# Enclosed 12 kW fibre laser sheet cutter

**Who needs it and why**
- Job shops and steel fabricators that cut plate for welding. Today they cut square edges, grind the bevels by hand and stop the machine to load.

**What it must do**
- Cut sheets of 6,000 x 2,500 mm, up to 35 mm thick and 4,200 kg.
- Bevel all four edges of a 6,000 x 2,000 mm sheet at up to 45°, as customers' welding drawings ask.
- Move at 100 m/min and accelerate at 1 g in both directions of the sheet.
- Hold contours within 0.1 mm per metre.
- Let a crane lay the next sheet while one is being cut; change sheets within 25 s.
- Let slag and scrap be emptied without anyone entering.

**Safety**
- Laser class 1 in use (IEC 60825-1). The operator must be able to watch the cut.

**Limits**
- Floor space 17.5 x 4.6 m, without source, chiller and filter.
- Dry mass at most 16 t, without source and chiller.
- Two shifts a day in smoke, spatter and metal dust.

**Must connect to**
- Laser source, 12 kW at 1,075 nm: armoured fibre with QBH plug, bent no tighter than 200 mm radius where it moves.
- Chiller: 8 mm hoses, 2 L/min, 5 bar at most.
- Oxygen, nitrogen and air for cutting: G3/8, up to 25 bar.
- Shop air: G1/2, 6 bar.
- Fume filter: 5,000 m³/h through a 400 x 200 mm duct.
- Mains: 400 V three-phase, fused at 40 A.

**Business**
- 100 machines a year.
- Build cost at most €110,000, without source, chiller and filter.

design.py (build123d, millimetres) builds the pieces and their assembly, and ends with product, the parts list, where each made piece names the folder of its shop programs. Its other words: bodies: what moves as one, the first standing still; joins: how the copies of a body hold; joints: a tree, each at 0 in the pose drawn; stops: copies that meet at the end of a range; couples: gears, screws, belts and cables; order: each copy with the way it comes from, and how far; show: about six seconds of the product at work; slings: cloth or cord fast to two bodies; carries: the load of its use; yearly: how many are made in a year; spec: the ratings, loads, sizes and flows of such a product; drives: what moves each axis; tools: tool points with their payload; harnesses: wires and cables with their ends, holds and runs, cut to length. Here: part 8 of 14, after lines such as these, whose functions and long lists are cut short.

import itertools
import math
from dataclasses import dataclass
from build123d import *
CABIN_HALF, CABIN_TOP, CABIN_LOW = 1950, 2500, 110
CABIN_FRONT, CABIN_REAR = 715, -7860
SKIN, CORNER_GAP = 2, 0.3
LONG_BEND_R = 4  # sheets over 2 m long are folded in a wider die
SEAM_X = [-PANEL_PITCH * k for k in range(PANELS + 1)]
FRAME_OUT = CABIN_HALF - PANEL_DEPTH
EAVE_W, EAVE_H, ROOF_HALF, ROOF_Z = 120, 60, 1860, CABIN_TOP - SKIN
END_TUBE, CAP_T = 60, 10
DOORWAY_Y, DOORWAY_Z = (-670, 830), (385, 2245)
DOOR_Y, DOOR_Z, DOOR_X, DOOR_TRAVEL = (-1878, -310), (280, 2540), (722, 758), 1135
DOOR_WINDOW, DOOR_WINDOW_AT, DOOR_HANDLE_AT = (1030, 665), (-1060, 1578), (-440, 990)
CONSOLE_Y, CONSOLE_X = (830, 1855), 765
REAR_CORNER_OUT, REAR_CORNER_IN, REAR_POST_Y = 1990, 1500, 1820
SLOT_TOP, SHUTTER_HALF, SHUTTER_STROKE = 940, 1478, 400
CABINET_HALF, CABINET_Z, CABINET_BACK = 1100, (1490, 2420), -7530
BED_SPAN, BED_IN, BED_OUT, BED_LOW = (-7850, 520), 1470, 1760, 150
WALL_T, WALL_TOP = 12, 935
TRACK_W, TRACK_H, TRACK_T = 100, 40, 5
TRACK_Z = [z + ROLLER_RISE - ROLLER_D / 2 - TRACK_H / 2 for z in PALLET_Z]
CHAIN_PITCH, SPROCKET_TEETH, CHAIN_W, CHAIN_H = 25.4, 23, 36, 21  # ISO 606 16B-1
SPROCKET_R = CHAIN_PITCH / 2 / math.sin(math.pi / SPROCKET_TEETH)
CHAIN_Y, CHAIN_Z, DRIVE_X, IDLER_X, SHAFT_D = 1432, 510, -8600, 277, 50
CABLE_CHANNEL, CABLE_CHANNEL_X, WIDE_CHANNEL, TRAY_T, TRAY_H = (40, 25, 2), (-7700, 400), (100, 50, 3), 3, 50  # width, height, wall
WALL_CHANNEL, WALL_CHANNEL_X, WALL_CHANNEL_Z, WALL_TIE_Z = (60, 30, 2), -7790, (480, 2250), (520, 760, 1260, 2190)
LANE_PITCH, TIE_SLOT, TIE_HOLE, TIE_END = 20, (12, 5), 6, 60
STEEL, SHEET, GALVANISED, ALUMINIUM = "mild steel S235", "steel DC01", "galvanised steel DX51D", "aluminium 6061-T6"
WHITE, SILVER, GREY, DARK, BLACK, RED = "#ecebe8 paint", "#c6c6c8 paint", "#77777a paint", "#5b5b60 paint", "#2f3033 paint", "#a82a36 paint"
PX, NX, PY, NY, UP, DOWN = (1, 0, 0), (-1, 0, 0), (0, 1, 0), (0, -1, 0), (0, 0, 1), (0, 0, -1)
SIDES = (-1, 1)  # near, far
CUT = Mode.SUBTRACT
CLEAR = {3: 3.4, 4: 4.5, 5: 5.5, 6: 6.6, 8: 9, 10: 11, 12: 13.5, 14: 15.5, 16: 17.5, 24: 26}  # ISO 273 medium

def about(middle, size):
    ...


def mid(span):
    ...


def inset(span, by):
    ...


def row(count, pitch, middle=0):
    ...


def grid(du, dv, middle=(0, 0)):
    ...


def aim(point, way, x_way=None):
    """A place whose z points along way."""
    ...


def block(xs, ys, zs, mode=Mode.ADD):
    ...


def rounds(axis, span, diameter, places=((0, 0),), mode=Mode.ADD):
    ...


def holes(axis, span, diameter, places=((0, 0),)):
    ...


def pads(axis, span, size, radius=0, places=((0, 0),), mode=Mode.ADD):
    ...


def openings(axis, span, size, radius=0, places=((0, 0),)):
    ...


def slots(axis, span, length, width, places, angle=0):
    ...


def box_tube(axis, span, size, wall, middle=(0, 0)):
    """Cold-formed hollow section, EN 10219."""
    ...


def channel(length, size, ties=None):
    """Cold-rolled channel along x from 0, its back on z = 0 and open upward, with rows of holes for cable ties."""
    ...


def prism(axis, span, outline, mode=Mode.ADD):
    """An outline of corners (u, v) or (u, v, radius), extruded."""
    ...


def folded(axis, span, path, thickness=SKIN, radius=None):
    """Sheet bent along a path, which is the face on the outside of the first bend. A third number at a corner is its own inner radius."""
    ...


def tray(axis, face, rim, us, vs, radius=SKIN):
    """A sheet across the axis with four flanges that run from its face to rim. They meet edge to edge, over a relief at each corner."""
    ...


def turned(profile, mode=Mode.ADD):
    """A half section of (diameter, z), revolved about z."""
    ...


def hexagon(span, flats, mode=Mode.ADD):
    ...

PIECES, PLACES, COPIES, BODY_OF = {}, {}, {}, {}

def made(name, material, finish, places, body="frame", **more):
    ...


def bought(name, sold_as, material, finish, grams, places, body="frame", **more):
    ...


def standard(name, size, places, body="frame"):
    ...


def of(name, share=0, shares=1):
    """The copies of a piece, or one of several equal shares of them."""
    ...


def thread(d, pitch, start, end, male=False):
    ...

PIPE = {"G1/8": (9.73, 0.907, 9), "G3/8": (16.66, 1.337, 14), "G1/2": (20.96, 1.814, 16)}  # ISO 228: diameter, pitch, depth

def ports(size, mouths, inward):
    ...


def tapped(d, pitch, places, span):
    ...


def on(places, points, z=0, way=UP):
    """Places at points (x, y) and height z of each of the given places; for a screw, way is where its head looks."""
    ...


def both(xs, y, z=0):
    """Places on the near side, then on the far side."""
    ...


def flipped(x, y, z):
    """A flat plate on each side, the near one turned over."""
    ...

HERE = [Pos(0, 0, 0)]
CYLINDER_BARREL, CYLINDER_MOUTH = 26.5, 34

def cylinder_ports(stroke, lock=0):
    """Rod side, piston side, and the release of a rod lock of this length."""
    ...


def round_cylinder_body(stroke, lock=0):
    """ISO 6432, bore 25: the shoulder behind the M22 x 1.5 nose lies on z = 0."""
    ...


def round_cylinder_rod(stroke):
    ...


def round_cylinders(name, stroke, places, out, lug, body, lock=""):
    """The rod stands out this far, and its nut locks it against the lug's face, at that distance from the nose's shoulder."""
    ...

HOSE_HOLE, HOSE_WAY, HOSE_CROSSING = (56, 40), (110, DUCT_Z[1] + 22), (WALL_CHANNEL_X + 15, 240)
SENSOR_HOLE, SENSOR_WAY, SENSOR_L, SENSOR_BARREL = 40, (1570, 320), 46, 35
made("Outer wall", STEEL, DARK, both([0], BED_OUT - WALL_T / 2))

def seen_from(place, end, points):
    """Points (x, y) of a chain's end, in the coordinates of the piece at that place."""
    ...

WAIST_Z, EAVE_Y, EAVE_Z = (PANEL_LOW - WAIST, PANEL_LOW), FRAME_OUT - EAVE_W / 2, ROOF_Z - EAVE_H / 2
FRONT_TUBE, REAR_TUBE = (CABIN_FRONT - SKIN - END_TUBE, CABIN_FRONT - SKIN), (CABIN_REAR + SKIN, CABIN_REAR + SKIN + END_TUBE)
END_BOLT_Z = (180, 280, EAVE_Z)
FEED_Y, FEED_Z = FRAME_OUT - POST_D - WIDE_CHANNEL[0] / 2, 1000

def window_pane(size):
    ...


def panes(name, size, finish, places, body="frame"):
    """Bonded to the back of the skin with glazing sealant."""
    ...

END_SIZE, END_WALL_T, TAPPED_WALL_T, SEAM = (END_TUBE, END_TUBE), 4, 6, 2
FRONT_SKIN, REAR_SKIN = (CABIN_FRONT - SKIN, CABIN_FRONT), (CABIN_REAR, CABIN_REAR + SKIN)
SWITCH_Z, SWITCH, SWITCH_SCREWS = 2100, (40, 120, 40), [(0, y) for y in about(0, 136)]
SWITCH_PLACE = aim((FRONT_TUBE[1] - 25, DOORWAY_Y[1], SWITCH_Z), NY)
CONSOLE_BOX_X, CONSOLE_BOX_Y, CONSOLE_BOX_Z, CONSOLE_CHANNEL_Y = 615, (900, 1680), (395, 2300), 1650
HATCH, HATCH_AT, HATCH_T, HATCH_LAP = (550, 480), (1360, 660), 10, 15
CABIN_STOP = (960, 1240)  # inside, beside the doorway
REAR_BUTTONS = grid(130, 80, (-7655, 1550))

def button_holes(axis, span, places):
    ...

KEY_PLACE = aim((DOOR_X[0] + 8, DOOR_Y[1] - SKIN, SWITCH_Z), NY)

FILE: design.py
def make_door_gasket():
    """On the leading edge: squeezed by 1 against the console's side, it shuts the light in and keeps the door shut."""
    with BuildPart() as gasket:
        prism("Z", inset((DOOR_Z[0], CABIN_TOP), 10), [(-6, 0), (6, 0), (6, 6, 2), (-6, 6, 2)])
    return gasket.part
bought("Door gasket", "self-adhesive magnetic door gasket 12 x 6", "rubber TPE", "black rubber", 190, [Pos(mid(DOOR_X) + 4, DOOR_Y[1], 0)], "door")


def make_door_pane():
    return window_pane(DOOR_WINDOW)
panes("Door pane", DOOR_WINDOW, "#4a463c clear", [aim((DOOR_X[1] - SKIN, *DOOR_WINDOW_AT), NX)], "door")


def make_door_handle():
    with BuildPart() as knob:
        turned([(8, 0), (40, 0), (40, 5), (20, 8), (20, 35), (38, 42), (38, 56), (32, 60), (0, 60), (0, 18), (8, 18)])
    return knob.part
bought("Door handle", "pull knob 38 x 60, inside thread M8", "aluminium", "aluminium", 110, [aim((DOOR_X[1], *DOOR_HANDLE_AT), PX)], "door", threads=[thread(8, 1.25, (0, 0, 0), (0, 0, 18))])
standard("Door handle screw", "ISO7380 M8x16", on(PLACES["Door handle"], [(0, 0)], -SKIN, DOWN), "door")


def lock_foot(width):
    pads("Z", (0, 4), (width, SWITCH[1] + 28), 3)
    holes("Z", (0, 4), CLEAR[4], SWITCH_SCREWS)


def make_door_switch():
    """Its magnet keeps the door shut until the beam is off and the axes stand."""
    with BuildPart() as switch:
        lock_foot(SWITCH[0])
        pads("Z", (0, SWITCH[2]), SWITCH[:2], 3)
    return switch.part


bought("Door switch", "coded safety interlock switch with magnetic guard lock, 500 N, 24 V, two channels", "plastic and steel", "#c0281e plastic", 600, [SWITCH_PLACE])


def make_door_switch_key():
    """Reaches into the doorway, and lies on the magnet when the door is shut."""
    face, reach = SWITCH[2] + KEY_PLACE.position.Y + DOOR_TRAVEL - DOORWAY_Y[1], KEY_PLACE.position.X - SWITCH_PLACE.position.X + SWITCH[0] / 2
    with BuildPart() as key:
        lock_foot(25)
        pads("Z", (0, face), (25, 66), 3)
        block((-reach, 12.5), about(0, 66), (face, face + 10))
    return key.part


bought("Door switch key", "coded armature plate on its bracket, for the door's guard lock", "steel and plastic", "zinc steel", 480, [KEY_PLACE], "door")
standard("Door switch screw", "ISO7380 M4x8", on([SWITCH_PLACE], SWITCH_SCREWS, 4))
standard("Door key screw", "ISO7380 M4x10 with thread lock", on([KEY_PLACE], SWITCH_SCREWS, -SKIN, DOWN), "door")
standard("Door key nut", "ISO4032 M4", on([KEY_PLACE], SWITCH_SCREWS, 4), "door")



REAR_INNER, REAR_LINTEL_Z = REAR_POST_Y - END_TUBE / 2, SLOT_TOP + 80
REAR_TRAY_X, REAR_TRAY_HALF, REAR_TIE_Y = (REAR_TUBE[1], -7548), 1755, 1620
REAR_LANES = [HOSE_CROSSING[0] + LANE_PITCH * k for k in range(11)]
SHUTTER_Z, SHUTTER_X = (SLOT_TOP - SHUTTER_STROKE, SLOT_TOP + 140), (CABIN_REAR - 45, CABIN_REAR - 1)
SHUTTER_ROD_X, SHUTTER_ROD_Y, SHUTTER_LUG_T, ROD_LOCK = CABIN_REAR - 26, 1250, 12, 48
SHUTTER_NOSE, SHUTTER_CHANNEL_Y, SHUTTER_CHANNEL_Z = SHUTTER_Z[1] + SHUTTER_STROKE + 48, about(0, 2300), 2430
SHUTTER_KEY, SHUTTER_SWITCH_SCREWS = Pos(SHUTTER_X[0] + 13, 1380, SHUTTER_Z[1]), [(0, y) for y in about(0, 78)]
SHUTTER_SWITCH = SHUTTER_KEY * Pos(-30, 0, 0)  # 5 from its key when the shutter is down
CABINET_OPENING, CABINET_DOOR, CABINET_DOOR_Y, CABINET_DOOR_T = (980, 840), (1030, 890), 540, 20
CORNER_GLAND = (1945, 170)
MAIN_SWITCH, MAIN_SWITCH_AT, MAIN_SWITCH_SCREWS, MAINS_GLAND = (140, 200, 100), (-7590, 1300), [(0, y) for y in about(0, 220)], (36, 30, 55)  # the glands' size, length, and the lower one's distance from the wall
SERVICE_Y, SERVICE_Z, SERVICE_T = (1520, 1970), (520, 1400), 8
GAS_VALVE_AT, GAS_OUTLET, GAS_WING = (-90, 620), (97, -45, -24), (280, 290)  # the oxygen lies on the plate's upper wing, 450 over the oil pump and the air filter
GAS_PASSAGE = (GAS_VALVE_AT[0] + GAS_OUTLET[0], GAS_VALVE_AT[1] + GAS_OUTLET[1])
SERVICE_ENTRY, SERVICE_ENTRY_AT, BULKHEADS, BULKHEAD_THREAD = (234, 40), (85, 190), [(-145, v) for v in row(3, 55, 315) + [205]], 16


def make_rear_post():
    with BuildPart() as post:
        box_tube("Z", (CABIN_LOW + 5, ROOF_Z), END_SIZE, END_WALL_T)
        holes("X", (0, END_TUBE), CLEAR[10], [(0, z) for z in END_BOLT_Z])
        holes("X", (-END_TUBE, 0), 20, [(0, z) for z in END_BOLT_Z])
    return post.part
made("Rear post", STEEL, DARK, both([mid(REAR_TUBE)], REAR_POST_Y))
standard("Rear wall screw", "ISO4762 M10x16", [aim((REAR_TUBE[1] - END_WALL_T, side * REAR_POST_Y, z), NX) for side in SIDES for z in END_BOLT_Z])


def make_rear_beam():
    with BuildPart() as beam:
        box_tube("Y", (-REAR_INNER, REAR_INNER), END_SIZE, END_WALL_T)
    return beam.part
made("Rear beam", STEEL, DARK, [Pos(mid(REAR_TUBE), 0, z) for z in (REAR_LINTEL_Z, EAVE_Z)])


def make_rear_tray():
    """The rear beam is its back wall; at its ends the lines leave for the corners and the gantry."""
    (back, front), floor = REAR_TRAY_X, (FEED_Z, FEED_Z + TRAY_T)
    with BuildPart() as trough:
        folded("Y", about(0, 2 * REAR_TRAY_HALF - 200), [(back, FEED_Z), (front, FEED_Z), (front, FEED_Z + TRAY_H)], TRAY_T, LONG_BEND_R + 1)
        block((back, front - 12), about(0, 2 * REAR_TRAY_HALF), floor)
        slots("Z", floor, *TIE_SLOT, [(x, side * REAR_TIE_Y) for x in row(len(REAR_LANES) + 1, LANE_PITCH, REAR_LANES[5]) for side in SIDES], 90)
    return trough.part
made("Rear tray", STEEL, DARK, HERE)


def make_wall_channel():
    """Upright in both rear corners and in the console, welded on by one flange."""
    low, top = WALL_CHANNEL_Z
    return channel(top - low, WALL_CHANNEL, [z - low for z in WALL_TIE_Z])
made("Wall channel", STEEL, SILVER, [aim((WALL_CHANNEL_X, side * (REAR_CORNER_OUT - SKIN - WALL_CHANNEL[0] / 2), WALL_CHANNEL_Z[0]), PX, UP) for side in SIDES]
     + [aim((CONSOLE_BOX_X + SKIN + WALL_CHANNEL[0] / 2, CONSOLE_CHANNEL_Y, WALL_CHANNEL_Z[0]), NY, UP)])


def make_shutter_channel():
    """Takes the shutter's hoses over the cabinet's doors."""
    return channel(SHUTTER_CHANNEL_Y[1] - SHUTTER_CHANNEL_Y[0], CABLE_CHANNEL)
made("Shutter channel", STEEL, WHITE, [aim((CABIN_REAR - CABLE_CHANNEL[0] / 2, SHUTTER_CHANNEL_Y[0], SHUTTER_CHANNEL_Z), UP, PY)])


def rear_corner():
    front = SEAM_X[-1]
    with BuildPart() as housing:
        folded("Z", (CABIN_LOW, CABIN_TOP), [(CABIN_REAR, REAR_CORNER_IN), (CABIN_REAR, REAR_CORNER_OUT), (front, REAR_CORNER_OUT), (front, FRAME_OUT + 2)], radius=LONG_BEND_R)
        holes("X", REAR_SKIN, 20, [(REAR_POST_Y, z) for z in END_BOLT_Z])
    return housing.part


def make_near_rear_corner():
    with BuildPart() as housing:
        add(rear_corner().mirror(Plane.XZ))
        button_holes("Y", (-REAR_CORNER_OUT, SKIN - REAR_CORNER_OUT), REAR_BUTTONS)
        holes("X", REAR_SKIN, 20.5, [(-CORNER_GLAND[0], CORNER_GLAND[1])])
    return housing.part
made("Near rear corner", SHEET, SILVER, HERE)


def make_far_rear_corner():
    entry, *bulkheads = [(mid(SERVICE_Y) - u, mid(SERVICE_Z) + v) for u, v in [SERVICE_ENTRY_AT, *BULKHEADS, GAS_PASSAGE]]
    with BuildPart() as housing:
        add(rear_corner())
        openings("X", REAR_SKIN, [side + 10 for side in SERVICE_ENTRY], 10, [entry])
        holes("X", REAR_SKIN, SENSOR_HOLE, bulkheads + [SENSOR_WAY])
        side = (REAR_CORNER_OUT - SKIN, REAR_CORNER_OUT)
        holes("Y", side, SENSOR_HOLE, [MAIN_SWITCH_AT])
        holes("Y", side, 4, [(MAIN_SWITCH_AT[0], MAIN_SWITCH_AT[1] + z) for _, z in MAIN_SWITCH_SCREWS])
    return housing.part
made("Far rear corner", SHEET, SILVER, HERE)


def make_rear_corner_cap():
    back, front, out, edge = REAR_TUBE[0], SEAM_X[-1] - SKIN, REAR_CORNER_OUT - SKIN, ROOF_HALF + SEAM
    with BuildPart() as cap:
        prism("Z", about(0, SKIN), [(front, edge), (front, out, LONG_BEND_R), (back, out, LONG_BEND_R), (back, REAR_INNER), (REAR_TUBE[1], REAR_INNER), (REAR_TUBE[1], edge)])
    return cap.part
made("Rear corner cap", SHEET, SILVER, flipped(0, 0, CABIN_TOP - SKIN / 2))


def make_corner_trim():
    x, y = SEAM_X[-1] + SKIN, REAR_CORNER_OUT + SKIN
    with BuildPart() as trim:
        folded("Z", about(0, CABIN_TOP - CABIN_LOW), [(x - 45, y), (x, y, 2 * SKIN), (x, y - 36)])
    return trim.part
made("Corner trim", SHEET, RED, flipped(0, 0, (CABIN_LOW + CABIN_TOP) / 2))


def make_rear_panel():
    """Butt-welded to both rear corners, so that no light passes."""
    with BuildPart() as panel:
        block(REAR_SKIN, about(0, 2 * REAR_CORNER_IN), (SLOT_TOP, CABIN_TOP))
        openings("X", REAR_SKIN, CABINET_OPENING, 10, [(side * CABINET_DOOR_Y, mid(CABINET_Z)) for side in SIDES])
    return panel.part
made("Rear panel", SHEET, WHITE, HERE)

def make_shutter():
    """Its flat wings pass through the gap in the upper tracks, straddle the chains and end on the lower tracks."""
    (rim, face), (low, top), play = SHUTTER_X, SHUTTER_Z, 4
    blade, between = (face - SKIN, face), BED_IN - TRACK_W - play
    shoulder, toe = (z + TRACK_H / 2 + play for z in TRACK_Z)
    with BuildPart() as shutter:
        tray("X", face, rim, (-SHUTTER_HALF, SHUTTER_HALF), SHUTTER_Z, LONG_BEND_R)
        block(SHUTTER_X, (-SHUTTER_HALF, SHUTTER_HALF), (low, shoulder + play), CUT)
        folded("Y", (-between, between), [(rim, low), (face, low), (face, shoulder + play)], radius=LONG_BEND_R)
        block(blade, (-SHUTTER_HALF, SHUTTER_HALF), (toe, shoulder))
        block(blade, inset((-SHUTTER_HALF, SHUTTER_HALF), 10), (shoulder, shoulder + play))  # a relief under each side flange
        openings("X", blade, (CHAIN_W + 2 * play, 2 * round(CHAIN_Z + SPROCKET_R + CHAIN_H / 2 + play - toe)), play, [(side * CHAIN_Y, toe) for side in SIDES])
        holes("Z", (top - SKIN, top), 12, [(SHUTTER_ROD_X, side * SHUTTER_ROD_Y) for side in SIDES])
        holes("Z", (top - SKIN, top), CLEAR[4], seen_from(HERE[0], SHUTTER_KEY, SHUTTER_SWITCH_SCREWS))
    return shutter.part


made("Shutter", SHEET, DARK, HERE, "shutter")


def make_shutter_lug():
    with BuildPart() as lug:
        pads("Z", (0, SHUTTER_LUG_T), (30, 50))
        holes("Z", (0, SHUTTER_LUG_T), 10)  # rod end M10 x 1.25
    return lug.part
made("Shutter lug", STEEL, DARK, both([SHUTTER_ROD_X], SHUTTER_ROD_Y, SHUTTER_Z[1]), "shutter")


def make_shutter_guide():
    back, edge = SHUTTER_X[0] - 4, SHUTTER_HALF + 4
    with BuildPart() as guide:
        folded("Z", about(0, SHUTTER_STROKE), [(back, edge - 30), (back, edge), (CABIN_REAR - 3, edge), (CABIN_REAR - 3, edge + 20)], 3)
    return guide.part
made("Shutter guide", STEEL, WHITE, flipped(0, 0, SLOT_TOP + SHUTTER_STROKE / 2))


def make_shutter_bracket():
    with BuildPart() as bracket:
        block((-22, CABIN_REAR - SHUTTER_ROD_X), about(0, 80), (-10, 0))
        holes("Z", (-10, 0), 22)  # ISO 6432 nose M22 x 1.5
    return bracket.part
made("Shutter bracket", STEEL, WHITE, both([SHUTTER_ROD_X], SHUTTER_ROD_Y, SHUTTER_NOSE))


def make_shutter_cylinder():
    """A spring clamps its rod wherever it stands, as soon as the lock's own port is vented; one lock alone holds twice the shutter's weight."""
    with BuildPart() as body:
        add(round_cylinder_body(SHUTTER_STROKE, ROD_LOCK))
        rounds("Y", (-60, -8), 24, cylinder_ports(SHUTTER_STROKE, ROD_LOCK)[2:])  # the lock's spring cartridge
    return body.part


def make_shutter_cylinder_rod():
    return round_cylinder_rod(SHUTTER_STROKE + ROD_LOCK)
round_cylinders("Shutter", SHUTTER_STROKE, [aim((SHUTTER_ROD_X, side * SHUTTER_ROD_Y, SHUTTER_NOSE), DOWN) for side in SIDES],
                SHUTTER_STROKE, SHUTTER_NOSE - SHUTTER_Z[1] - SHUTTER_LUG_T, "shutter", ", spring-applied rod lock 600 N")


CLIP_SENSOR = (8, 8, 24)


def make_shutter_sensor():
    """On the far cylinder's barrel: the shutter is up."""
    with BuildPart() as sensor:
        rounds("Z", about(0, 12), CYLINDER_BARREL + 3)
        block(about(0, CYLINDER_BARREL - 1), (0, CYLINDER_BARREL), about(0, 12), CUT)
        pads("Z", about(0, CLIP_SENSOR[2]), CLIP_SENSOR[:2], 1, [(0, -(CYLINDER_BARREL + CLIP_SENSOR[1]) / 2 + 1)])
        holes("Z", about(0, CLIP_SENSOR[2]), CYLINDER_BARREL)
    return sensor.part

bought("Shutter sensor", "magnetic piston sensor, PNP 24 V, with snap-on clip for bore 25 and lead", "PA6", "black plastic", 15,
       [PLACES["Shutter cylinder"][1] * Pos(0, 0, -32 - SHUTTER_STROKE - ROD_LOCK)])


def make_switch_bracket():
    """On the far guide."""
    front = SHUTTER_X[0] - 4 - SHUTTER_SWITCH.position.X
    with BuildPart() as bracket:
        block((front - 30, front), (-50, SHUTTER_HALF - 4 - SHUTTER_SWITCH.position.Y), (-6, 0))
        holes("Z", (-6, 0), 4, SHUTTER_SWITCH_SCREWS)
    return bracket.part


made("Switch bracket", STEEL, WHITE, [SHUTTER_SWITCH])


def interlock_half():
    with BuildPart() as half:
        pads("Z", (0, 4), (25, 88), 3)
        pads("Z", (0, 13), (25, 66), 3)
        holes("Z", (0, 4), CLEAR[4], SHUTTER_SWITCH_SCREWS)
    return half.part


def make_shutter_switch():
    return interlock_half()


bought("Shutter switch", "coded non-contact safety interlock switch 88 x 25, range 10, 24 V, two channels", "plastic", "#c0281e plastic", 70, [SHUTTER_SWITCH])
standard("Shutter switch screw", "ISO7380 M4x10 with thread lock", on([SHUTTER_SWITCH], SHUTTER_SWITCH_SCREWS, 4))


def make_shutter_switch_key():
    return interlock_half()


bought("Shutter switch key", "coded actuator 88 x 25 for the shutter's interlock", "plastic", "#c0281e plastic", 45, [SHUTTER_KEY], "shutter")
standard("Shutter key screw", "ISO7380 M4x10 with thread lock", on([SHUTTER_KEY], SHUTTER_SWITCH_SCREWS, -SKIN, DOWN), "shutter")
standard("Shutter key nut", "ISO4032 M4", on([SHUTTER_KEY], SHUTTER_SWITCH_SCREWS, 4), "shutter")


# ---- Hinged doors: z of each runs outward from its face, y upward but for the hatch's latch

def from_behind(y, z, x):
    return aim((x, y, z), NX, NY)


SWING_DOORS = ["hatch", "near cabinet door", "far cabinet door"]
SWING_LEAVES, SWING_WALLS = ["Hatch-1", "Near cabinet door-1", "Far cabinet door-1"], ["Console-1", "Rear panel-1", "Rear panel-1"]
LATCHES = ["hatch latch", "near cabinet latch", "far cabinet latch"]
HATCH_PLACE = aim((CONSOLE_X + HATCH_T, *HATCH_AT), PX)
CABINET_DOORS = [from_behind(side * CABINET_DOOR_Y, mid(CABINET_Z), CABIN_REAR - CABINET_DOOR_T) for side in SIDES]
LATCH = "quarter-turn latch M22 with key-locked wing knob and detent"
LATCH_REACH, LATCH_DEPTH, LATCH_HOLE, CAM_L = 35, CABINET_DOOR_T + SKIN, 22.5, 45
HATCH_LATCH, CABINET_LATCH = (HATCH[0] / 2 - HATCH_LAP - LATCH_REACH, -55), CABINET_OPENING[0] / 2 - LATCH_REACH
LATCH_PLACES = [HATCH_PLACE * Pos(*HATCH_LATCH, 0)] + [door * Rot(0, 0, turn) * Pos(CABINET_LATCH, 0, 0) for door, turn in zip(CABINET_DOORS, (180, 0))]
HINGE_HALF, HINGE_D, HINGE_PIN, HINGE_REACH, HINGE_RISE = 40, 12, (7, 18), 18, 8
HINGES = ([HATCH_PLACE * Pos(-HATCH[0] / 2 - HINGE_REACH, y, HINGE_RISE - HATCH_T) for y in about(0, HATCH[1] - 160)]
          + [door * Rot(0, 0, turn) * Pos(-CABINET_DOOR[0] / 2 - HINGE_REACH, y, HINGE_RISE - CABINET_DOOR_T) for door, turn in zip(CABINET_DOORS, (180, 0)) for y in about(0, CABINET_DOOR[1] - 240)])
DOOR_SEAL = (9, 4, 1.8)
COOLER, COOLER_SCREWS = (280, 550, 280), grid(250, 510)


def swing_door(size, depth, latch):
    tray("Z", 0, -depth, about(0, size[0]), about(0, size[1]))
    holes("Z", (-SKIN, 0), LATCH_HOLE, [latch])


def make_hatch():
    with BuildPart() as door:
        swing_door(HATCH, HATCH_T, HATCH_LATCH)
    return door.part
made("Hatch", SHEET, WHITE, [HATCH_PLACE], SWING_DOORS[0])


def make_hatch_keeper():
    with BuildPart() as keeper:
        block((LATCH_REACH, LATCH_REACH + 25), about(0, 80), (-LATCH_DEPTH, -HATCH_T - SKIN))
    return keeper.part
made("Hatch keeper", STEEL, WHITE, LATCH_PLACES[:1])


def make_near_cabinet_door():
    with BuildPart() as door:
        swing_door(CABINET_DOOR, CABINET_DOOR_T, (-CABINET_LATCH, 0))
        openings("Z", (-SKIN, 0), (220, 150), 8, [(0, y) for y in about(0, 300)])
        holes("Z", (-SKIN, 0), CLEAR[6], COOLER_SCREWS)
    return door.part
made("Near cabinet door", SHEET, WHITE, CABINET_DOORS[:1], SWING_DOORS[1])


def make_far_cabinet_door():
    with BuildPart() as door:
        swing_door(CABINET_DOOR, CABINET_DOOR_T, (CABINET_LATCH, 0))
    return door.part
made("Far cabinet door", SHEET, WHITE, CABINET_DOORS[1:], SWING_DOORS[2])


def make_door_seal():
    """Round the rear panel's opening; the shut door presses on its lip."""
    width, cord, press = DOOR_SEAL
    with BuildPart() as seal:
        for top, reach in ((cord - CABINET_DOOR_T, width), (press - SKIN, cord)):
            pads("Z", (-CABINET_DOOR_T, top), [side + 2 * reach for side in CABINET_OPENING], 10 + reach)
        openings("Z", (-CABINET_DOOR_T, 0), CABINET_OPENING, 10)
    return seal.part
bought("Door seal", "self-adhesive EPDM lip seal 9 x 20", "rubber EPDM", "black rubber", 400, CABINET_DOORS)


def make_left_hinge_base():
    (pin, lift), span = HINGE_PIN, (-HINGE_HALF, 0)
    with BuildPart() as base:
        rounds("Y", (0, lift), pin)
        chamfer(base.edges().group_by(Axis.Y)[-1], 1)
        rounds("Y", span, HINGE_D)
        block((-6, 4), span, (-HINGE_RISE, 0))
        prism("Y", (-HINGE_HALF, lift), [(-10, -HINGE_RISE), (-5, -HINGE_RISE), (-6.3, -4), (-6.3, 5), (-4, 5), (-4, HINGE_REACH), (-10, HINGE_REACH)])  # stops the leaf, and a deep door's edge
    return base.part


def make_left_hinge_leaf():
    (pin, lift), span = HINGE_PIN, (0, HINGE_HALF)
    with BuildPart() as leaf:
        rounds("Y", span, HINGE_D)
        block((0, HINGE_REACH), span, (-6, 4))
        holes("Y", (0, lift + 2), pin + 0.1)
    return leaf.part


def make_right_hinge_base():
    with BuildPart() as base:
        add(make_left_hinge_base().mirror(Plane.XZ))
    return base.part


def make_right_hinge_leaf():
    with BuildPart() as leaf:
        add(make_left_hinge_leaf().mirror(Plane.XZ))
    return leaf.part


def hinges(hand, places, doors):
    """Each half is welded on before its wall or door is painted; the door drops onto the pins once the seal is on."""
    sold_as = f"weld-on lift-off hinge {2 * HINGE_HALF} long, {hand.lower()}, pin {HINGE_PIN[0]}, with a stop at 90 degrees"
    bought(f"{hand} hinge base", sold_as, "steel", WHITE, 75, places)
    bought(f"{hand} hinge leaf", sold_as, "steel", WHITE, 70, places, doors)
hinges("Left", HINGES[:2] + HINGES[4:], SWING_DOORS[::2])
hinges("Right", HINGES[2:4], SWING_DOORS[1])
HINGE_BASES, HINGE_LEAVES = (of(f"Left hinge {half}", 0, 2) + of(f"Right hinge {half}") + of(f"Left hinge {half}", 1, 2) for half in ("base", "leaf"))


def make_latch_housing():
    with BuildPart() as housing:
        turned([(12.1, -18), (22, -18), (22, 0), (28, 0), (26, 4), (12.1, 4)])
    return housing.part
bought("Latch housing", LATCH, "zinc die casting", "chrome", 35, LATCH_PLACES, SWING_DOORS, threads=[thread(22, 1.5, (0, 0, 0), (0, 0, -18), True)])


def make_latch_knob():
    with BuildPart() as knob:
        turned([(0, -LATCH_DEPTH), (16, -LATCH_DEPTH), (16, -18.1), (12, -18.1), (12, 4.1), (24, 4.1), (24, 8), (0, 8)])
        pads("Z", (8, 22), (12, 100), 5)
        rounds("Z", (8, 24), 20)  # lock barrel
        openings("Z", (14, 24), (2, 9))
        pads("Z", (-LATCH_DEPTH - 3.5, -LATCH_DEPTH), (8, 8))
        holes("Z", (-LATCH_DEPTH - 4, -LATCH_DEPTH + 8), 5)
    return knob.part
bought("Latch knob", LATCH, "zinc die casting", "chrome", 120, LATCH_PLACES, LATCHES,
       threads=[thread(5, 0.8, (0, 0, -LATCH_DEPTH - 3.5), (0, 0, 8 - LATCH_DEPTH))])


def thin_nut(d, flats):
    """Lies behind a sheet whose face is z = 0."""
    span = (-SKIN - 5, -SKIN)
    with BuildPart() as nut:
        hexagon(span, flats)
        holes("Z", span, d)
    return nut.part


def make_latch_nut():
    return thin_nut(22, 27)
bought("Latch nut", "thin nut M22 x 1.5", "steel", "zinc steel", 10, LATCH_PLACES, SWING_DOORS, threads=[thread(22, 1.5, (0, 0, -SKIN), (0, 0, -SKIN - 5))])


def make_latch_cam():
    span = (-LATCH_DEPTH - 4, -LATCH_DEPTH)
    with BuildPart() as cam:
        pads("Z", span, (CAM_L + 10, 19), 6, [(CAM_L / 2 - 5, 0)])
        openings("Z", span, (8.1, 8.1))
        for side in SIDES:  # lead-ins draw the door onto its seal
            prism("X", (15, CAM_L), [(side * 3, span[1]), (side * 9.5, span[1]), (side * 9.5, span[1] - 3.2)], CUT)
    return cam.part
bought("Latch cam", f"flat latch cam {CAM_L} with lead-ins, square 8", "steel", "zinc steel", 30, LATCH_PLACES, LATCHES)
standard("Latch screw", "ISO7380 M5x10", on(LATCH_PLACES, [(0, 0)], -LATCH_DEPTH - 4, DOWN), LATCHES)


def make_cooler():
    with BuildPart() as cooler:
        pads("Z", (0, COOLER[2]), COOLER[:2], 8)
        openings("Z", (COOLER[2] - 4, COOLER[2]), (220, 8), 0, [(0, y + side * 150) for side in SIDES for y in row(7, 20)])
        openings("Z", (0, 20), (210, 140), 8, [(0, y) for y in about(0, 300)])
        holes("Z", (0, 14), 6, COOLER_SCREWS)
    return cooler.part
bought("Cooler", "wall-mounted cabinet cooling unit, 800 W, 230 V", "steel", SILVER, 22000, CABINET_DOORS[:1], SWING_DOORS[1], threads=tapped(6, 1, COOLER_SCREWS, (0, 14)))
standard("Cooler screw", "ISO7380 M6x12 with thread lock", on(CABINET_DOORS[:1], COOLER_SCREWS, -SKIN, DOWN), SWING_DOORS[1])


def make_main_switch():
    """On the far rear corner's side, in reach from the aisle. The hall's cable ends in it, so that with it off nothing in the machine is live."""
    (width, height, depth), (gland, length, off) = MAIN_SWITCH, MAINS_GLAND
    with BuildPart() as switch:
        pads("Z", (0, 5), (40, height + 40), 5)
        pads("Z", (0, depth), (width, height), 8)
        rounds("Z", (depth, depth + 13), 66)
        pads("Z", (depth + 13, depth + 35), (14, 66), 5)
        rounds("Y", (-height / 2 - length, 0), gland, [(0, off)])
        rounds("Z", (-length, 0), gland)
        holes("Z", (0, 5), CLEAR[4], MAIN_SWITCH_SCREWS)
    return switch.part


bought("Main switch", "lockable main isolator switch, 3 poles, 400 V 63 A, in an IP65 box with neutral and earth terminals and two glands M32", "plastic", "#c0281e plastic", 1100,
       [aim((MAIN_SWITCH_AT[0], REAR_CORNER_OUT, MAIN_SWITCH_AT[1]), PY, NX)])
standard("Main switch screw", "ISO7380 M4x8", on(PLACES["Main switch"], MAIN_SWITCH_SCREWS, 5))


# ---- Electrics and services: x of each plate runs to the viewer's right, y upward

PLATE, PLATE_T, PLATE_SCREWS, PLATE_BAR = (940, 820), 3, grid(700, 780), (1860, 30, 20)
CABINET_FACE = from_behind(0, mid(CABINET_Z), CABINET_BACK - SKIN - PLATE_BAR[2] - PLATE_T)
CONTROL_PLATE, POWER_PLATE = (CABINET_FACE * Pos(-side * CABINET_DOOR_Y, 0, 0) for side in SIDES)
SERVICE_PLATE = from_behind(mid(SERVICE_Y), mid(SERVICE_Z), CABIN_REAR - SERVICE_T)
COMPUTER_PLATE = aim((CONSOLE_BOX_X + SKIN + SERVICE_T, *HATCH_AT), PX)
UNIT_FOOT, UNIT_FOOT_T, DRIVE_ROW = 16, 4, -150
# Screwed units: width, height, depth; their plate; where on it
UNITS = {"Long drive": ((110, 260, 200), POWER_PLATE, [(-325, DRIVE_ROW), (-200, DRIVE_ROW)]),
         "Cross drive": ((80, 180, 180), POWER_PLATE, [(-75, DRIVE_ROW)]),
         "Lift drive": ((70, 168, 180), POWER_PLATE, [(25, DRIVE_ROW)]),
         "Tilt drive": ((40, 168, 170), POWER_PLATE, [(100, DRIVE_ROW), (175, DRIVE_ROW)]),
         "Changer drive": ((140, 184, 158), POWER_PLATE, [(300, DRIVE_ROW)]),
         "Computer": ((260, 180, 90), COMPUTER_PLATE, [(0, 0)]),
         "Air unit": ((154, 247, 108), SERVICE_PLATE, [(-143, -50)]),
         "Lubricator": ((215, 250, 125), SERVICE_PLATE, [(112, -50)]),
         "Valve island": ((220, 90, 70), SERVICE_PLATE, [(50, 370)]),
         "Gas valve": ((260, 150, 90), SERVICE_PLATE, [GAS_VALVE_AT])}
AIR_PORT, GAS_INLETS, VALVE_STATIONS = (30, 54), [(x, 45) for x in row(3, 55, -40)], row(10, 20)
# Mouths of the fittings that the units come with
AIR_OUTLET, OIL_OUTLET, ISLAND_INLET, VALVE_MOUTHS = (97, 55, 54), (-70, 139, 70), (-96, -63, 17), [(y, 82) for y in about(0, 18)]
DIN_L, DIN_SCREWS, DIN_RAILS = 800, [(x, 0) for x in about(0, 784)], [(POWER_PLATE, 205), (CONTROL_PLATE, 205), (CONTROL_PLATE, -50)]
WIRE_DUCT, DUCT_SLOT, DUCT_SLOT_PITCH = (60, 80, 1.5), 16, 25
DUCT_SPINES, DUCT_ARMS, DUCT_LOW = about(0, 870), (70, 340), -360
DUCT_SCREWS = [(x, y) for x in DUCT_SPINES for y in (DUCT_LOW + 30, DUCT_ARMS[1])]
CABINET_ENTRY, CABINET_ENTRY_DEPTH, CONSOLE_ENTRY, ENTRY_RIM, ENTRY_T = (910, 90), 65, (56, 28), 8, 12


def unit_screws(name):
    return [(0, y) for y in about(0, UNITS[name][0][1] + UNIT_FOOT)]


def unit_holes(plate):
    return [(x + dx, y + dy) for name, (_, host, places) in UNITS.items() if host is plate for x, y in places for dx, dy in unit_screws(name)]


def unit_foot(name):
    width, height, _ = UNITS[name][0]
    pads("Z", (0, UNIT_FOOT_T), (width, height + 2 * UNIT_FOOT), 3)
    holes("Z", (0, UNIT_FOOT_T), CLEAR[5], unit_screws(name))
    return UNITS[name][0]


def unit(name, sold_as, material, finish, grams, **more):
    _, plate, places = UNITS[name]
    bought(name, sold_as, material, finish, grams, [plate * Pos(x, y, 0) for x, y in places], **more)


def cased_unit(name):
    with BuildPart() as case:
        width, height, depth = unit_foot(name)
        pads("Z", (0, depth), (width, height), 3)
        openings("Z", (depth - 8, depth), (16, 32), 0, [(0, y) for y in row(3, height / 3.5)])  # sockets
    return case.part


def make_console_box():
    with BuildPart() as box:
        tray("X", CONSOLE_BOX_X, FRONT_SKIN[0], CONSOLE_BOX_Y, CONSOLE_BOX_Z, LONG_BEND_R)
        openings("Z", (CONSOLE_BOX_Z[1] - SKIN, CONSOLE_BOX_Z[1]), CONSOLE_ENTRY, 5, [tuple(PLACES["Console entry"][0].position)[:2]])
        button_holes("X", (CONSOLE_BOX_X, CONSOLE_BOX_X + SKIN), [CABIN_STOP])
    return box.part
made("Console box", SHEET, GREY, HERE)


def make_computer_plate():
    with BuildPart() as plate:
        pads("Z", (-SERVICE_T, 0), (280, 230), 8)
        holes("Z", (-SERVICE_T, 0), 5, unit_holes(COMPUTER_PLATE))
    return plate.part
made("Computer plate", STEEL, GREY, [COMPUTER_PLATE])


def make_cabinet():
    with BuildPart() as box:
        tray("X", CABINET_BACK, REAR_SKIN[1], (-CABINET_HALF, CABINET_HALF), CABINET_Z, LONG_BEND_R)
        openings("Z", (CABINET_Z[0], CABINET_Z[0] + SKIN), CABINET_ENTRY[::-1], 5, [tuple(place.position)[:2] for place in PLACES["Control entry"] + PLACES["Power entry"]])
    return box.part
made("Cabinet", SHEET, WHITE, HERE)


def make_gland():
    with BuildPart() as gland:
        turned([(0, -10), (20, -10), (20, 0), (22, 0), (22, 22), (16, 28), (0, 28)])
        hexagon((0, 5), 24)
        hexagon((10, 19), 24)
        holes("Z", (-10, 28), 11)
    return gland.part
bought("Gland", "screened-cable gland M20 x 1.5 for 9 to 13", "brass, nickel plated", "nickel", 35,
       [aim((CABIN_REAR, -CORNER_GLAND[0], CORNER_GLAND[1]), NX)], threads=[thread(20, 1.5, (0, 0, 0), (0, 0, -10), True)])


def make_gland_nut():
    return thin_nut(20, 24)
bought("Gland nut", "thin nut M20 x 1.5", "brass, nickel plated", "nickel", 8, PLACES["Gland"], threads=[thread(20, 1.5, (0, 0, -SKIN), (0, 0, -SKIN - 5))])


PASSAGES = {}  # the bores of each cable entry, which the harnesses list as they pass


def cable_entry(name, size, wall=SKIN):
    """Its rim lies on z = 0, its body fills the cut-out."""
    with BuildPart() as entry:
        pads("Z", (0, ENTRY_T), [side + 2 * ENTRY_RIM for side in size], 5 + ENTRY_RIM)
        pads("Z", (-wall - 2, 0), size, 5)
        for place, d in PASSAGES[name]:
            holes("Z", (-wall - 2, ENTRY_T), d, [place])
    return entry.part


def entries(name, size, grams, place):
    bought(name, f"push-in cable entry plate for a cut-out {max(size)} x {min(size)}, split, with strain relief", "rubber TPE", "black rubber", grams, [place])


def make_control_entry():
    return cable_entry("Control entry", CABINET_ENTRY)
entries("Control entry", CABINET_ENTRY, 1400, CONTROL_PLATE * aim((0, CABINET_Z[0] - mid(CABINET_Z), CABINET_ENTRY_DEPTH), NY))


def make_power_entry():
    return cable_entry("Power entry", CABINET_ENTRY)
entries("Power entry", CABINET_ENTRY, 1400, POWER_PLATE * aim((0, CABINET_Z[0] - mid(CABINET_Z), CABINET_ENTRY_DEPTH), NY))


def make_service_entry():
    return cable_entry("Service entry", SERVICE_ENTRY, SERVICE_T)
entries("Service entry", SERVICE_ENTRY, 240, SERVICE_PLATE * Pos(*SERVICE_ENTRY_AT, 0))


def make_console_entry():
    return cable_entry("Console entry", CONSOLE_ENTRY)
entries("Console entry", CONSOLE_ENTRY, 50, Pos(CONSOLE_BOX_X + 45, CONSOLE_CHANNEL_Y - 10, CONSOLE_BOX_Z[1]))


def bulkhead(outside, bore):
    with BuildPart() as fitting:
        turned([(0, -24), (12, -24), (12, -12), (BULKHEAD_THREAD, -12), (BULKHEAD_THREAD, 0), (outside[0], 0), outside, (0, outside[1])])
        hexagon((0, 6), 19)
        holes("Z", *bore)
    return fitting.part
BULKHEAD_PLACES, BULKHEAD_THREADS = on([SERVICE_PLATE], BULKHEADS), [thread(BULKHEAD_THREAD, 1.5, (0, 0, 0), (0, 0, -12), True)]


def make_water_coupling():
    return bulkhead((17, 34), ((-24, 34), 6))
bought("Water coupling", "self-sealing bulkhead quick coupling M16 x 1.5 for tube 8", "brass, nickel plated", "nickel", 80, BULKHEAD_PLACES[:2], threads=BULKHEAD_THREADS)


def make_laser_socket():
    return bulkhead((15, 16), ((7, 16), 11))
bought("Laser socket", "M12 panel feed-through, 8 poles, M16 x 1.5", "brass, nickel plated", "nickel", 35, BULKHEAD_PLACES[2:3], threads=BULKHEAD_THREADS)


def make_barrier_socket():
    """For the light barrier, whose posts stand apart on the floor round the changer."""
    return make_laser_socket()


bought("Barrier socket", "M12 panel feed-through, 4 poles, M16 x 1.5", "brass, nickel plated", "nickel", 35, BULKHEAD_PLACES[3:], threads=BULKHEAD_THREADS)

STUD_SEAT, DOOR_STUD_AT = 3, (300, -200)


def make_earth_stud():
    """Its nut is drawn with it."""
    with BuildPart() as stud:
        turned([(0, 0), (14, 0), (14, STUD_SEAT), (6, STUD_SEAT), (6, 16), (0, 16)])
        hexagon((STUD_SEAT + 1.5, STUD_SEAT + 7.5), 10)
    return stud.part
bought("Earth stud", "weld-on earth stud M6 with contact flange and serrated nut", "steel", "zinc steel", 9,
       [CABINET_FACE * Pos(0, PLATE_SCREWS[1][1], -PLATE_T)] + [door * aim((-side * DOOR_STUD_AT[0], DOOR_STUD_AT[1], -SKIN), DOWN) for side, door in zip(SIDES, CABINET_DOORS)]
       + [aim((REAR_LANES[1], BED_OUT, WALL_TOP - 20), PY)], ["frame", *SWING_DOORS[1:], "frame"])

BRIDGE_H, DOOR_BRIDGE_X, DOOR_BRIDGE_Y, TIE_RAIL, TIE_RAIL_AT = 16, -390, -110, (20, 3), (690, 1175)


def make_tie_bridge():
    """The doors' looms run along its y."""
    with BuildPart() as bridge:
        folded("X", about(0, 12), [(-35, 0), (-15, 0), (-15, BRIDGE_H - SKIN), (15, BRIDGE_H - SKIN), (15, 0), (35, 0)])
        pads("Z", (0, SKIN), (60, 35), 5, [(0, y) for y in about(0, 80)])  # feet for the spot welds
    return bridge.part
made("Tie bridge", SHEET, WHITE, [place for side, plate, door in zip(SIDES, (CONTROL_PLATE, POWER_PLATE), CABINET_DOORS)
                                  for place in (plate * aim((side * DUCT_SPINES[0], CABINET_Z[1] - SKIN - mid(CABINET_Z), 145), NY), door * aim((side * DOOR_BRIDGE_X, DOOR_BRIDGE_Y, -SKIN), DOWN))],
     ["frame", SWING_DOORS[1], "frame", SWING_DOORS[2]])


def make_tie_rail():
    """Behind the console's buttons."""
    with BuildPart() as rail:
        pads("Y", inset(CONSOLE_BOX_Y, SKIN), TIE_RAIL, 0, [(0, -TIE_RAIL[1] / 2)])
    return rail.part
made("Tie rail", STEEL, GREY, [Pos(TIE_RAIL_AT[0], 0, TIE_RAIL_AT[1])])


def make_plate_bar():
    span = (-PLATE_T - PLATE_BAR[2], -PLATE_T)
    with BuildPart() as bar:
        pads("Z", span, PLATE_BAR[:2])
        holes("Z", span, 8, [(side * CABINET_DOOR_Y + x, 0) for side in SIDES for x, _ in PLATE_SCREWS[::2]])
    return bar.part
made("Plate bar", STEEL, WHITE, on([CABINET_FACE], [(0, y) for _, y in PLATE_SCREWS[:2]]))
standard("Mounting plate screw", "ISO7380 M8x16", on([CONTROL_PLATE, POWER_PLATE], PLATE_SCREWS))


def mounting_plate(place):
    span = (-PLATE_T, 0)
    with BuildPart() as plate:
        pads("Z", span, PLATE, 5)
        holes("Z", span, CLEAR[8], PLATE_SCREWS)
        holes("Z", span, 5, unit_holes(place) + DUCT_SCREWS + [(x, y) for host, y in DIN_RAILS if host is place for x, _ in DIN_SCREWS])
    return plate.part


def make_control_plate():
    return mounting_plate(CONTROL_PLATE)
made("Control plate", GALVANISED, "zinc steel", [CONTROL_PLATE])


def make_power_plate():
    return mounting_plate(POWER_PLATE)
made("Power plate", GALVANISED, "zinc steel", [POWER_PLATE])


def make_service_plate():
    with BuildPart() as plate:
        u, v = (SERVICE_Y[1] - SERVICE_Y[0]) / 2, (SERVICE_Z[1] - SERVICE_Z[0]) / 2
        prism("Z", (-SERVICE_T, 0), [(*corner, 8) for corner in ((-u, -v), (u, -v), (u, v), (GAS_WING[0] - u, v), (GAS_WING[0] - u, v + GAS_WING[1]), (-u, v + GAS_WING[1]))])
        holes("Z", (-SERVICE_T, 0), 26, [GAS_PASSAGE])
        holes("Z", (-SERVICE_T, 0), 5, unit_holes(SERVICE_PLATE))
        holes("Z", (-SERVICE_T, 0), BULKHEAD_THREAD, BULKHEADS)  # M16 x 1.5
        openings("Z", (-SERVICE_T, 0), SERVICE_ENTRY, 5, [SERVICE_ENTRY_AT])
    return plate.part
made("Service plate", STEEL, SILVER, [SERVICE_PLATE])


def make_long_drive():
    return cased_unit("Long drive")
unit("Long drive", "servo drive 3 kW, 400 V, with safe torque off", "aluminium and plastic", "dark grey plastic", 3600)


def make_cross_drive():
    return cased_unit("Cross drive")
unit("Cross drive", "servo drive 1.5 kW, 400 V, with safe torque off", "aluminium and plastic", "dark grey plastic", 2000)


def make_lift_drive():
    return cased_unit("Lift drive")
unit("Lift drive", "servo drive 750 W, 230 V, with safe torque off", "aluminium and plastic", "dark grey plastic", 1500)


def make_tilt_drive():
    return cased_unit("Tilt drive")
unit("Tilt drive", "servo drive 400 W, 230 V, with safe torque off", "aluminium and plastic", "dark grey plastic", 900)


def make_changer_drive():
    return cased_unit("Changer drive")
unit("Changer drive", "frequency inverter 2.2 kW, 400 V, with brake relay", "aluminium and plastic", "dark grey plastic", 1800)


def make_computer():
    return cased_unit("Computer")
unit("Computer", "fanless industrial computer with the CNC, 24 V 60 W", "aluminium", "aluminium", 3200)


def fitting_stub(mouth, root, d):
    """A fitting along y, from root to its mouth."""
    rounds("Y", (root, mouth[1]), d, [mouth[::2]])


def make_air_unit():
    with BuildPart() as air:
        width, height, depth = unit_foot("Air unit")
        block(about(0, width), (0, 60), (0, depth - 20))
        rounds("Y", (-height / 2, height / 2), 62, [(35, depth / 2)])  # bowl and setting knob
        rounds("Y", (60, 100), 44, [(-42, depth / 2)])  # dump valve's knob
        rounds("Z", (0, depth), 42, [(35, 30)])  # gauge
        holes("X", (-width / 2, 16 - width / 2), PIPE["G1/2"][0], [AIR_PORT])  # G1/2 inlet
        rounds("X", (0, AIR_OUTLET[0] + 10), 22, [AIR_PORT])  # elbow in the outlet
        fitting_stub(AIR_OUTLET, AIR_PORT[0], 17)
    return air.part
unit("Air unit", "air service unit G1/2: lockable dump valve, filter, regulator and gauge, 6 bar, with push-in elbow 10", "aluminium", "grey paint", 1300,
     threads=ports("G1/2", [(-UNITS["Air unit"][0][0] / 2, *AIR_PORT)], PX))


def make_lubricator():
    with BuildPart() as pump:
        width, height, depth = unit_foot("Lubricator")
        pads("Y", (-height / 2, 25), (width - 10, depth - 15), 15, [(0, depth / 2 + 2)])  # tank
        block(about(0, width), (25, height / 2), (0, depth))
        fitting_stub(OIL_OUTLET, height / 2, 12)
    return pump.part
unit("Lubricator", "electric central oil lubrication pump, 2 l, 24 V, with level switch", "plastic and steel", "grey plastic", 3200)


def make_valve_island():
    with BuildPart() as island:
        width, height, depth = unit_foot("Valve island")
        pads("Z", (0, 30), (width, height))
        pads("Z", (30, depth), (18, height - 6), 2, [(x, 0) for x in VALVE_STATIONS])
        rounds("Z", (depth, VALVE_MOUTHS[0][1]), 12, [(x, y) for x in VALVE_STATIONS for y, _ in VALVE_MOUTHS])
        fitting_stub(ISLAND_INLET, 0, 17)
        rounds("Y", (0, height / 2 + 22), 15, [(x, ISLAND_INLET[2]) for x in about(0, -2 * ISLAND_INLET[0])])  # silencers
    return island.part
unit("Valve island", "valve manifold with eight 5/2 solenoid valves, one 5/3 open to the supply in the middle and one 3/2 vented at rest, 24 V, with push-in fittings 6 and silencers", "aluminium", "aluminium", 1500)


def make_gas_valve():
    with BuildPart() as manifold:
        width, height, depth = unit_foot("Gas valve")
        block(about(0, width), (-height / 2, -15), (0, depth - 15))
        rounds("Y", (-15, 40), 40, GAS_INLETS)  # coils
        block((65, width / 2), (-15, height / 2), (0, depth))
        holes("Y", (-height / 2, 14 - height / 2), PIPE["G3/8"][0], GAS_INLETS)  # G3/8 inlets
        rounds("Z", (GAS_OUTLET[2], 0), 22, [GAS_OUTLET[:2]])
    return manifold.part
unit("Gas valve", "cutting gas manifold: solenoid valves for oxygen, nitrogen and air, proportional regulator to 25 bar, 24 V, with rear outlet fitting 13", "brass", "brass", 4200,
     threads=ports("G3/8", [(x, -UNITS["Gas valve"][0][1] / 2, z) for x, z in GAS_INLETS], PY))
standard("Unit screw", "ISO7380 M5x10", [screw for name in UNITS for screw in on(PLACES[name], unit_screws(name), UNIT_FOOT_T)])


def make_top_hat_rail():
    with BuildPart() as rail:
        folded("X", about(0, DIN_L), [(-17.5, 7.5), (-12.5, 7.5), (-12.5, 1), (12.5, 1), (12.5, 7.5), (17.5, 7.5)], 1, 0.8)
        slots("Z", (0, 1), 12, CLEAR[5], DIN_SCREWS)
    return rail.part
bought("Top hat rail", f"DIN rail 35 x 7.5, {DIN_L} long", "steel", "zinc steel", 290, [plate * Pos(0, y, 0) for plate, y in DIN_RAILS])


def duct_frame(span, width, past=0, mode=Mode.ADD):
    """Two upright lengths and two across; past lengthens them at both ends."""
    reach = WIRE_DUCT[0] / 2 + past
    for x in DUCT_SPINES:
        block(about(x, width), (DUCT_LOW - past, DUCT_ARMS[1] + reach), span, mode)
    for y in DUCT_ARMS:
        block(inset(DUCT_SPINES, -reach), about(y, width), span, mode)


def make_wire_duct():
    """A plate's four lengths are drawn as one."""
    width, height, wall = WIRE_DUCT
    with BuildPart() as duct:
        duct_frame((0, height), width)
        duct_frame((wall, height), width - 2 * wall, wall, CUT)
        openings("Z", (12, height), (DUCT_SLOT, width), 0, [(x, y) for x in row(31, DUCT_SLOT_PITCH) for y in DUCT_ARMS])
        holes("Z", (0, wall), 7, DUCT_SCREWS)
    return duct.part
WIRE_DUCTING = f"slotted wiring duct {WIRE_DUCT[0]} x {WIRE_DUCT[1]}"
bought("Wire duct", f"{WIRE_DUCTING}, 3.1 m", "PVC", "grey plastic", 1150, [CONTROL_PLATE, POWER_PLATE])
standard("Rail and duct screw", "ISO7380 M5x6", on(PLACES["Top hat rail"], DIN_SCREWS, 1) + on(PLACES["Wire duct"], DUCT_SCREWS, WIRE_DUCT[2]))


def make_duct_lid():
    width, height, wall = WIRE_DUCT
    with BuildPart() as lid:
        duct_frame((height - 6, height + wall), width + 2 * wall)
        duct_frame((height - 6, height), width, wall, CUT)
    return lid.part
bought("Duct lid", f"clip-on lid for {WIRE_DUCTING}, 3.1 m", "PVC", "grey plastic", 470, PLACES["Wire duct"])

BREAKER = (53.4, 85, 75)
# Devices on the rails: width, height, depth; their rail; where on it
DEVICES = {"Power terminals": ((280, 60, 65), 0, [-225]),
           "Auxiliary breaker": (BREAKER, 0, [-50]),
           "Breaker": (BREAKER, 0, row(3, 75, 250)),
           "Contactor": ((55, 114, 130), 0, [25, 100]),
           "Power supply": ((85, 125, 135), 1, [-325]),
           "Safety controller": ((135, 100, 120), 1, [-175]),
           "IO module": ((135, 100, 80), 1, [-25, 125]),
           "Height controller": ((135, 100, 80), 1, [275]),
           "Signal terminals": ((740, 60, 65), 2, [0])}


def rail_device(name):
    """Its foot clips round both brims of the rail."""
    width, height, depth = DEVICES[name][0]
    with BuildPart() as case:
        pads("Z", (3, 0.7 * depth), (width, height))
        pads("Z", (3, depth), (width, 0.6 * height))
        block(about(0, width), about(0, 33.8), (3, 6.5), CUT)
        block(about(0, width), about(0, 35), (6.5, 7.5), CUT)
    return case.part


def device(name, sold_as, material, finish, grams):
    _, rail, xs = DEVICES[name]
    bought(name, f"{sold_as}, with DIN rail clip", material, finish, grams, [PLACES["Top hat rail"][rail] * Pos(x, 0, 0) for x in xs])


def make_auxiliary_breaker():
    return rail_device("Auxiliary breaker")
device("Auxiliary breaker", "circuit breaker, 3 poles, 400 V C10", "plastic", "white plastic", 350)


def make_breaker():
    return rail_device("Breaker")
device("Breaker", "circuit breaker, 3 poles, 400 V C16", "plastic", "white plastic", 350)


def make_contactor():
    return rail_device("Contactor")
device("Contactor", "contactor, 3 poles and a mirror contact, 400 V 40 A, coil 24 V", "plastic", "grey plastic", 950)


def make_power_terminals():
    return rail_device("Power terminals")
device("Power terminals", "terminal strip, 27 ways 10 mm2, with bridged neutral terminals, and earth terminals that grip the rail", "polyamide", "grey plastic", 870)


def make_power_supply():
    return rail_device("Power supply")
device("Power supply", "power supply 230 V to 24 V 20 A", "aluminium", "aluminium", 1500)


def make_safety_controller():
    return rail_device("Safety controller")


device("Safety controller", "modular safety relay and controller, 20 safe inputs, 16 safe outputs with delays, monitored reset, fieldbus gateway, 24 V", "plastic", "yellow plastic", 700)


def make_io_module():
    return rail_device("IO module")
device("IO module", "fieldbus module, 24 digital and 4 analogue channels, 24 V", "plastic", "dark grey plastic", 400)


def make_height_controller():
    return rail_device("Height controller")
device("Height controller", "capacitive height and focus controller, 24 V", "plastic", "dark grey plastic", 450)


def make_signal_terminals():
    return rail_device("Signal terminals")
device("Signal terminals", "double-deck terminal strip 2.5 mm2, 740 long, with bridged and fused 24 V terminals", "polyamide", "grey plastic", 1500)


# ======== Wiring and piping
# A line's way is a list: its ends and holds in turn, and between each two the points that it is led by and how it lies there.

HARNESSES, DRESSED, TIED = [], {"dressed": True}, {"cover": "ties"}
GANTRY_OPEN, CHAIN_FILLED, SIDES_UP, CABIN_OPEN = of("Conduit bracket screw")[0], "Chain bracket screw-1", of("Lower panel screw")[0], of("Door switch screw")[1]  # the steps after which lines are fitted
PLUG_L = {"M23": 64, "M17": 52, "M12": 40, "D-sub": 34, "M8": 32, "HDMI": 30, "USB-A": 24, "USB-B": 24, "RJ45": 22, "SMA": 14, "ring": 11, "pluggable": 10, "ferrule": 5}
COLOURS = {"PE": "green-yellow", "N": "blue", "L1": "brown", "L2": "black", "L3": "grey", "U": "brown", "V": "black", "W": "grey", "+24V": "brown", "GND": "blue"}
CORE_COLOURS = "white green yellow pink red violet orange black grey".split()
PHASES, SUPPLY, ENCODER = "L1 L2 L3", "+24V GND", "+5V GND DATA+ DATA-"

# Kind and diameter
MAINS_CABLE, CHANGER_CABLE, ENCODER_CABLE = ("5x10 cable", 18.4), ("7x1.5 screened cable", 10.7), ("4x0.34 screened twisted pair robot cable green", 5.7)
MOTOR_CABLE = {"Long": ("4x2.5 screened chain cable orange", 10.1), "Cross": ("4x1.5 screened chain cable orange", 8.5),
               "Lift": ("6x0.75 screened chain cable orange", 8.1), "Tilt": ("6x0.5 screened robot cable orange", 7.2)}
FOCUS_CABLE, HEIGHT_CABLE, COAX, FIBRE = ("8x0.25 screened robot cable", 6.8), ("4x0.25 screened twisted pair robot cable", 5.3), ("RG316 coax", 2.5), ("armoured fibre yellow", 12)
CONSOLE_CABLE, SCREEN_CABLE, LAMP_CABLE, SENSOR_CABLE, BUS_CABLE = ("3x2.5 cable grey", 8.5), ("3x1.5 cable grey", 7.1), ("2x0.75 cable grey", 5.6), ("4x0.34 cable", 5.2), ("Cat6 cable green", 5.5)
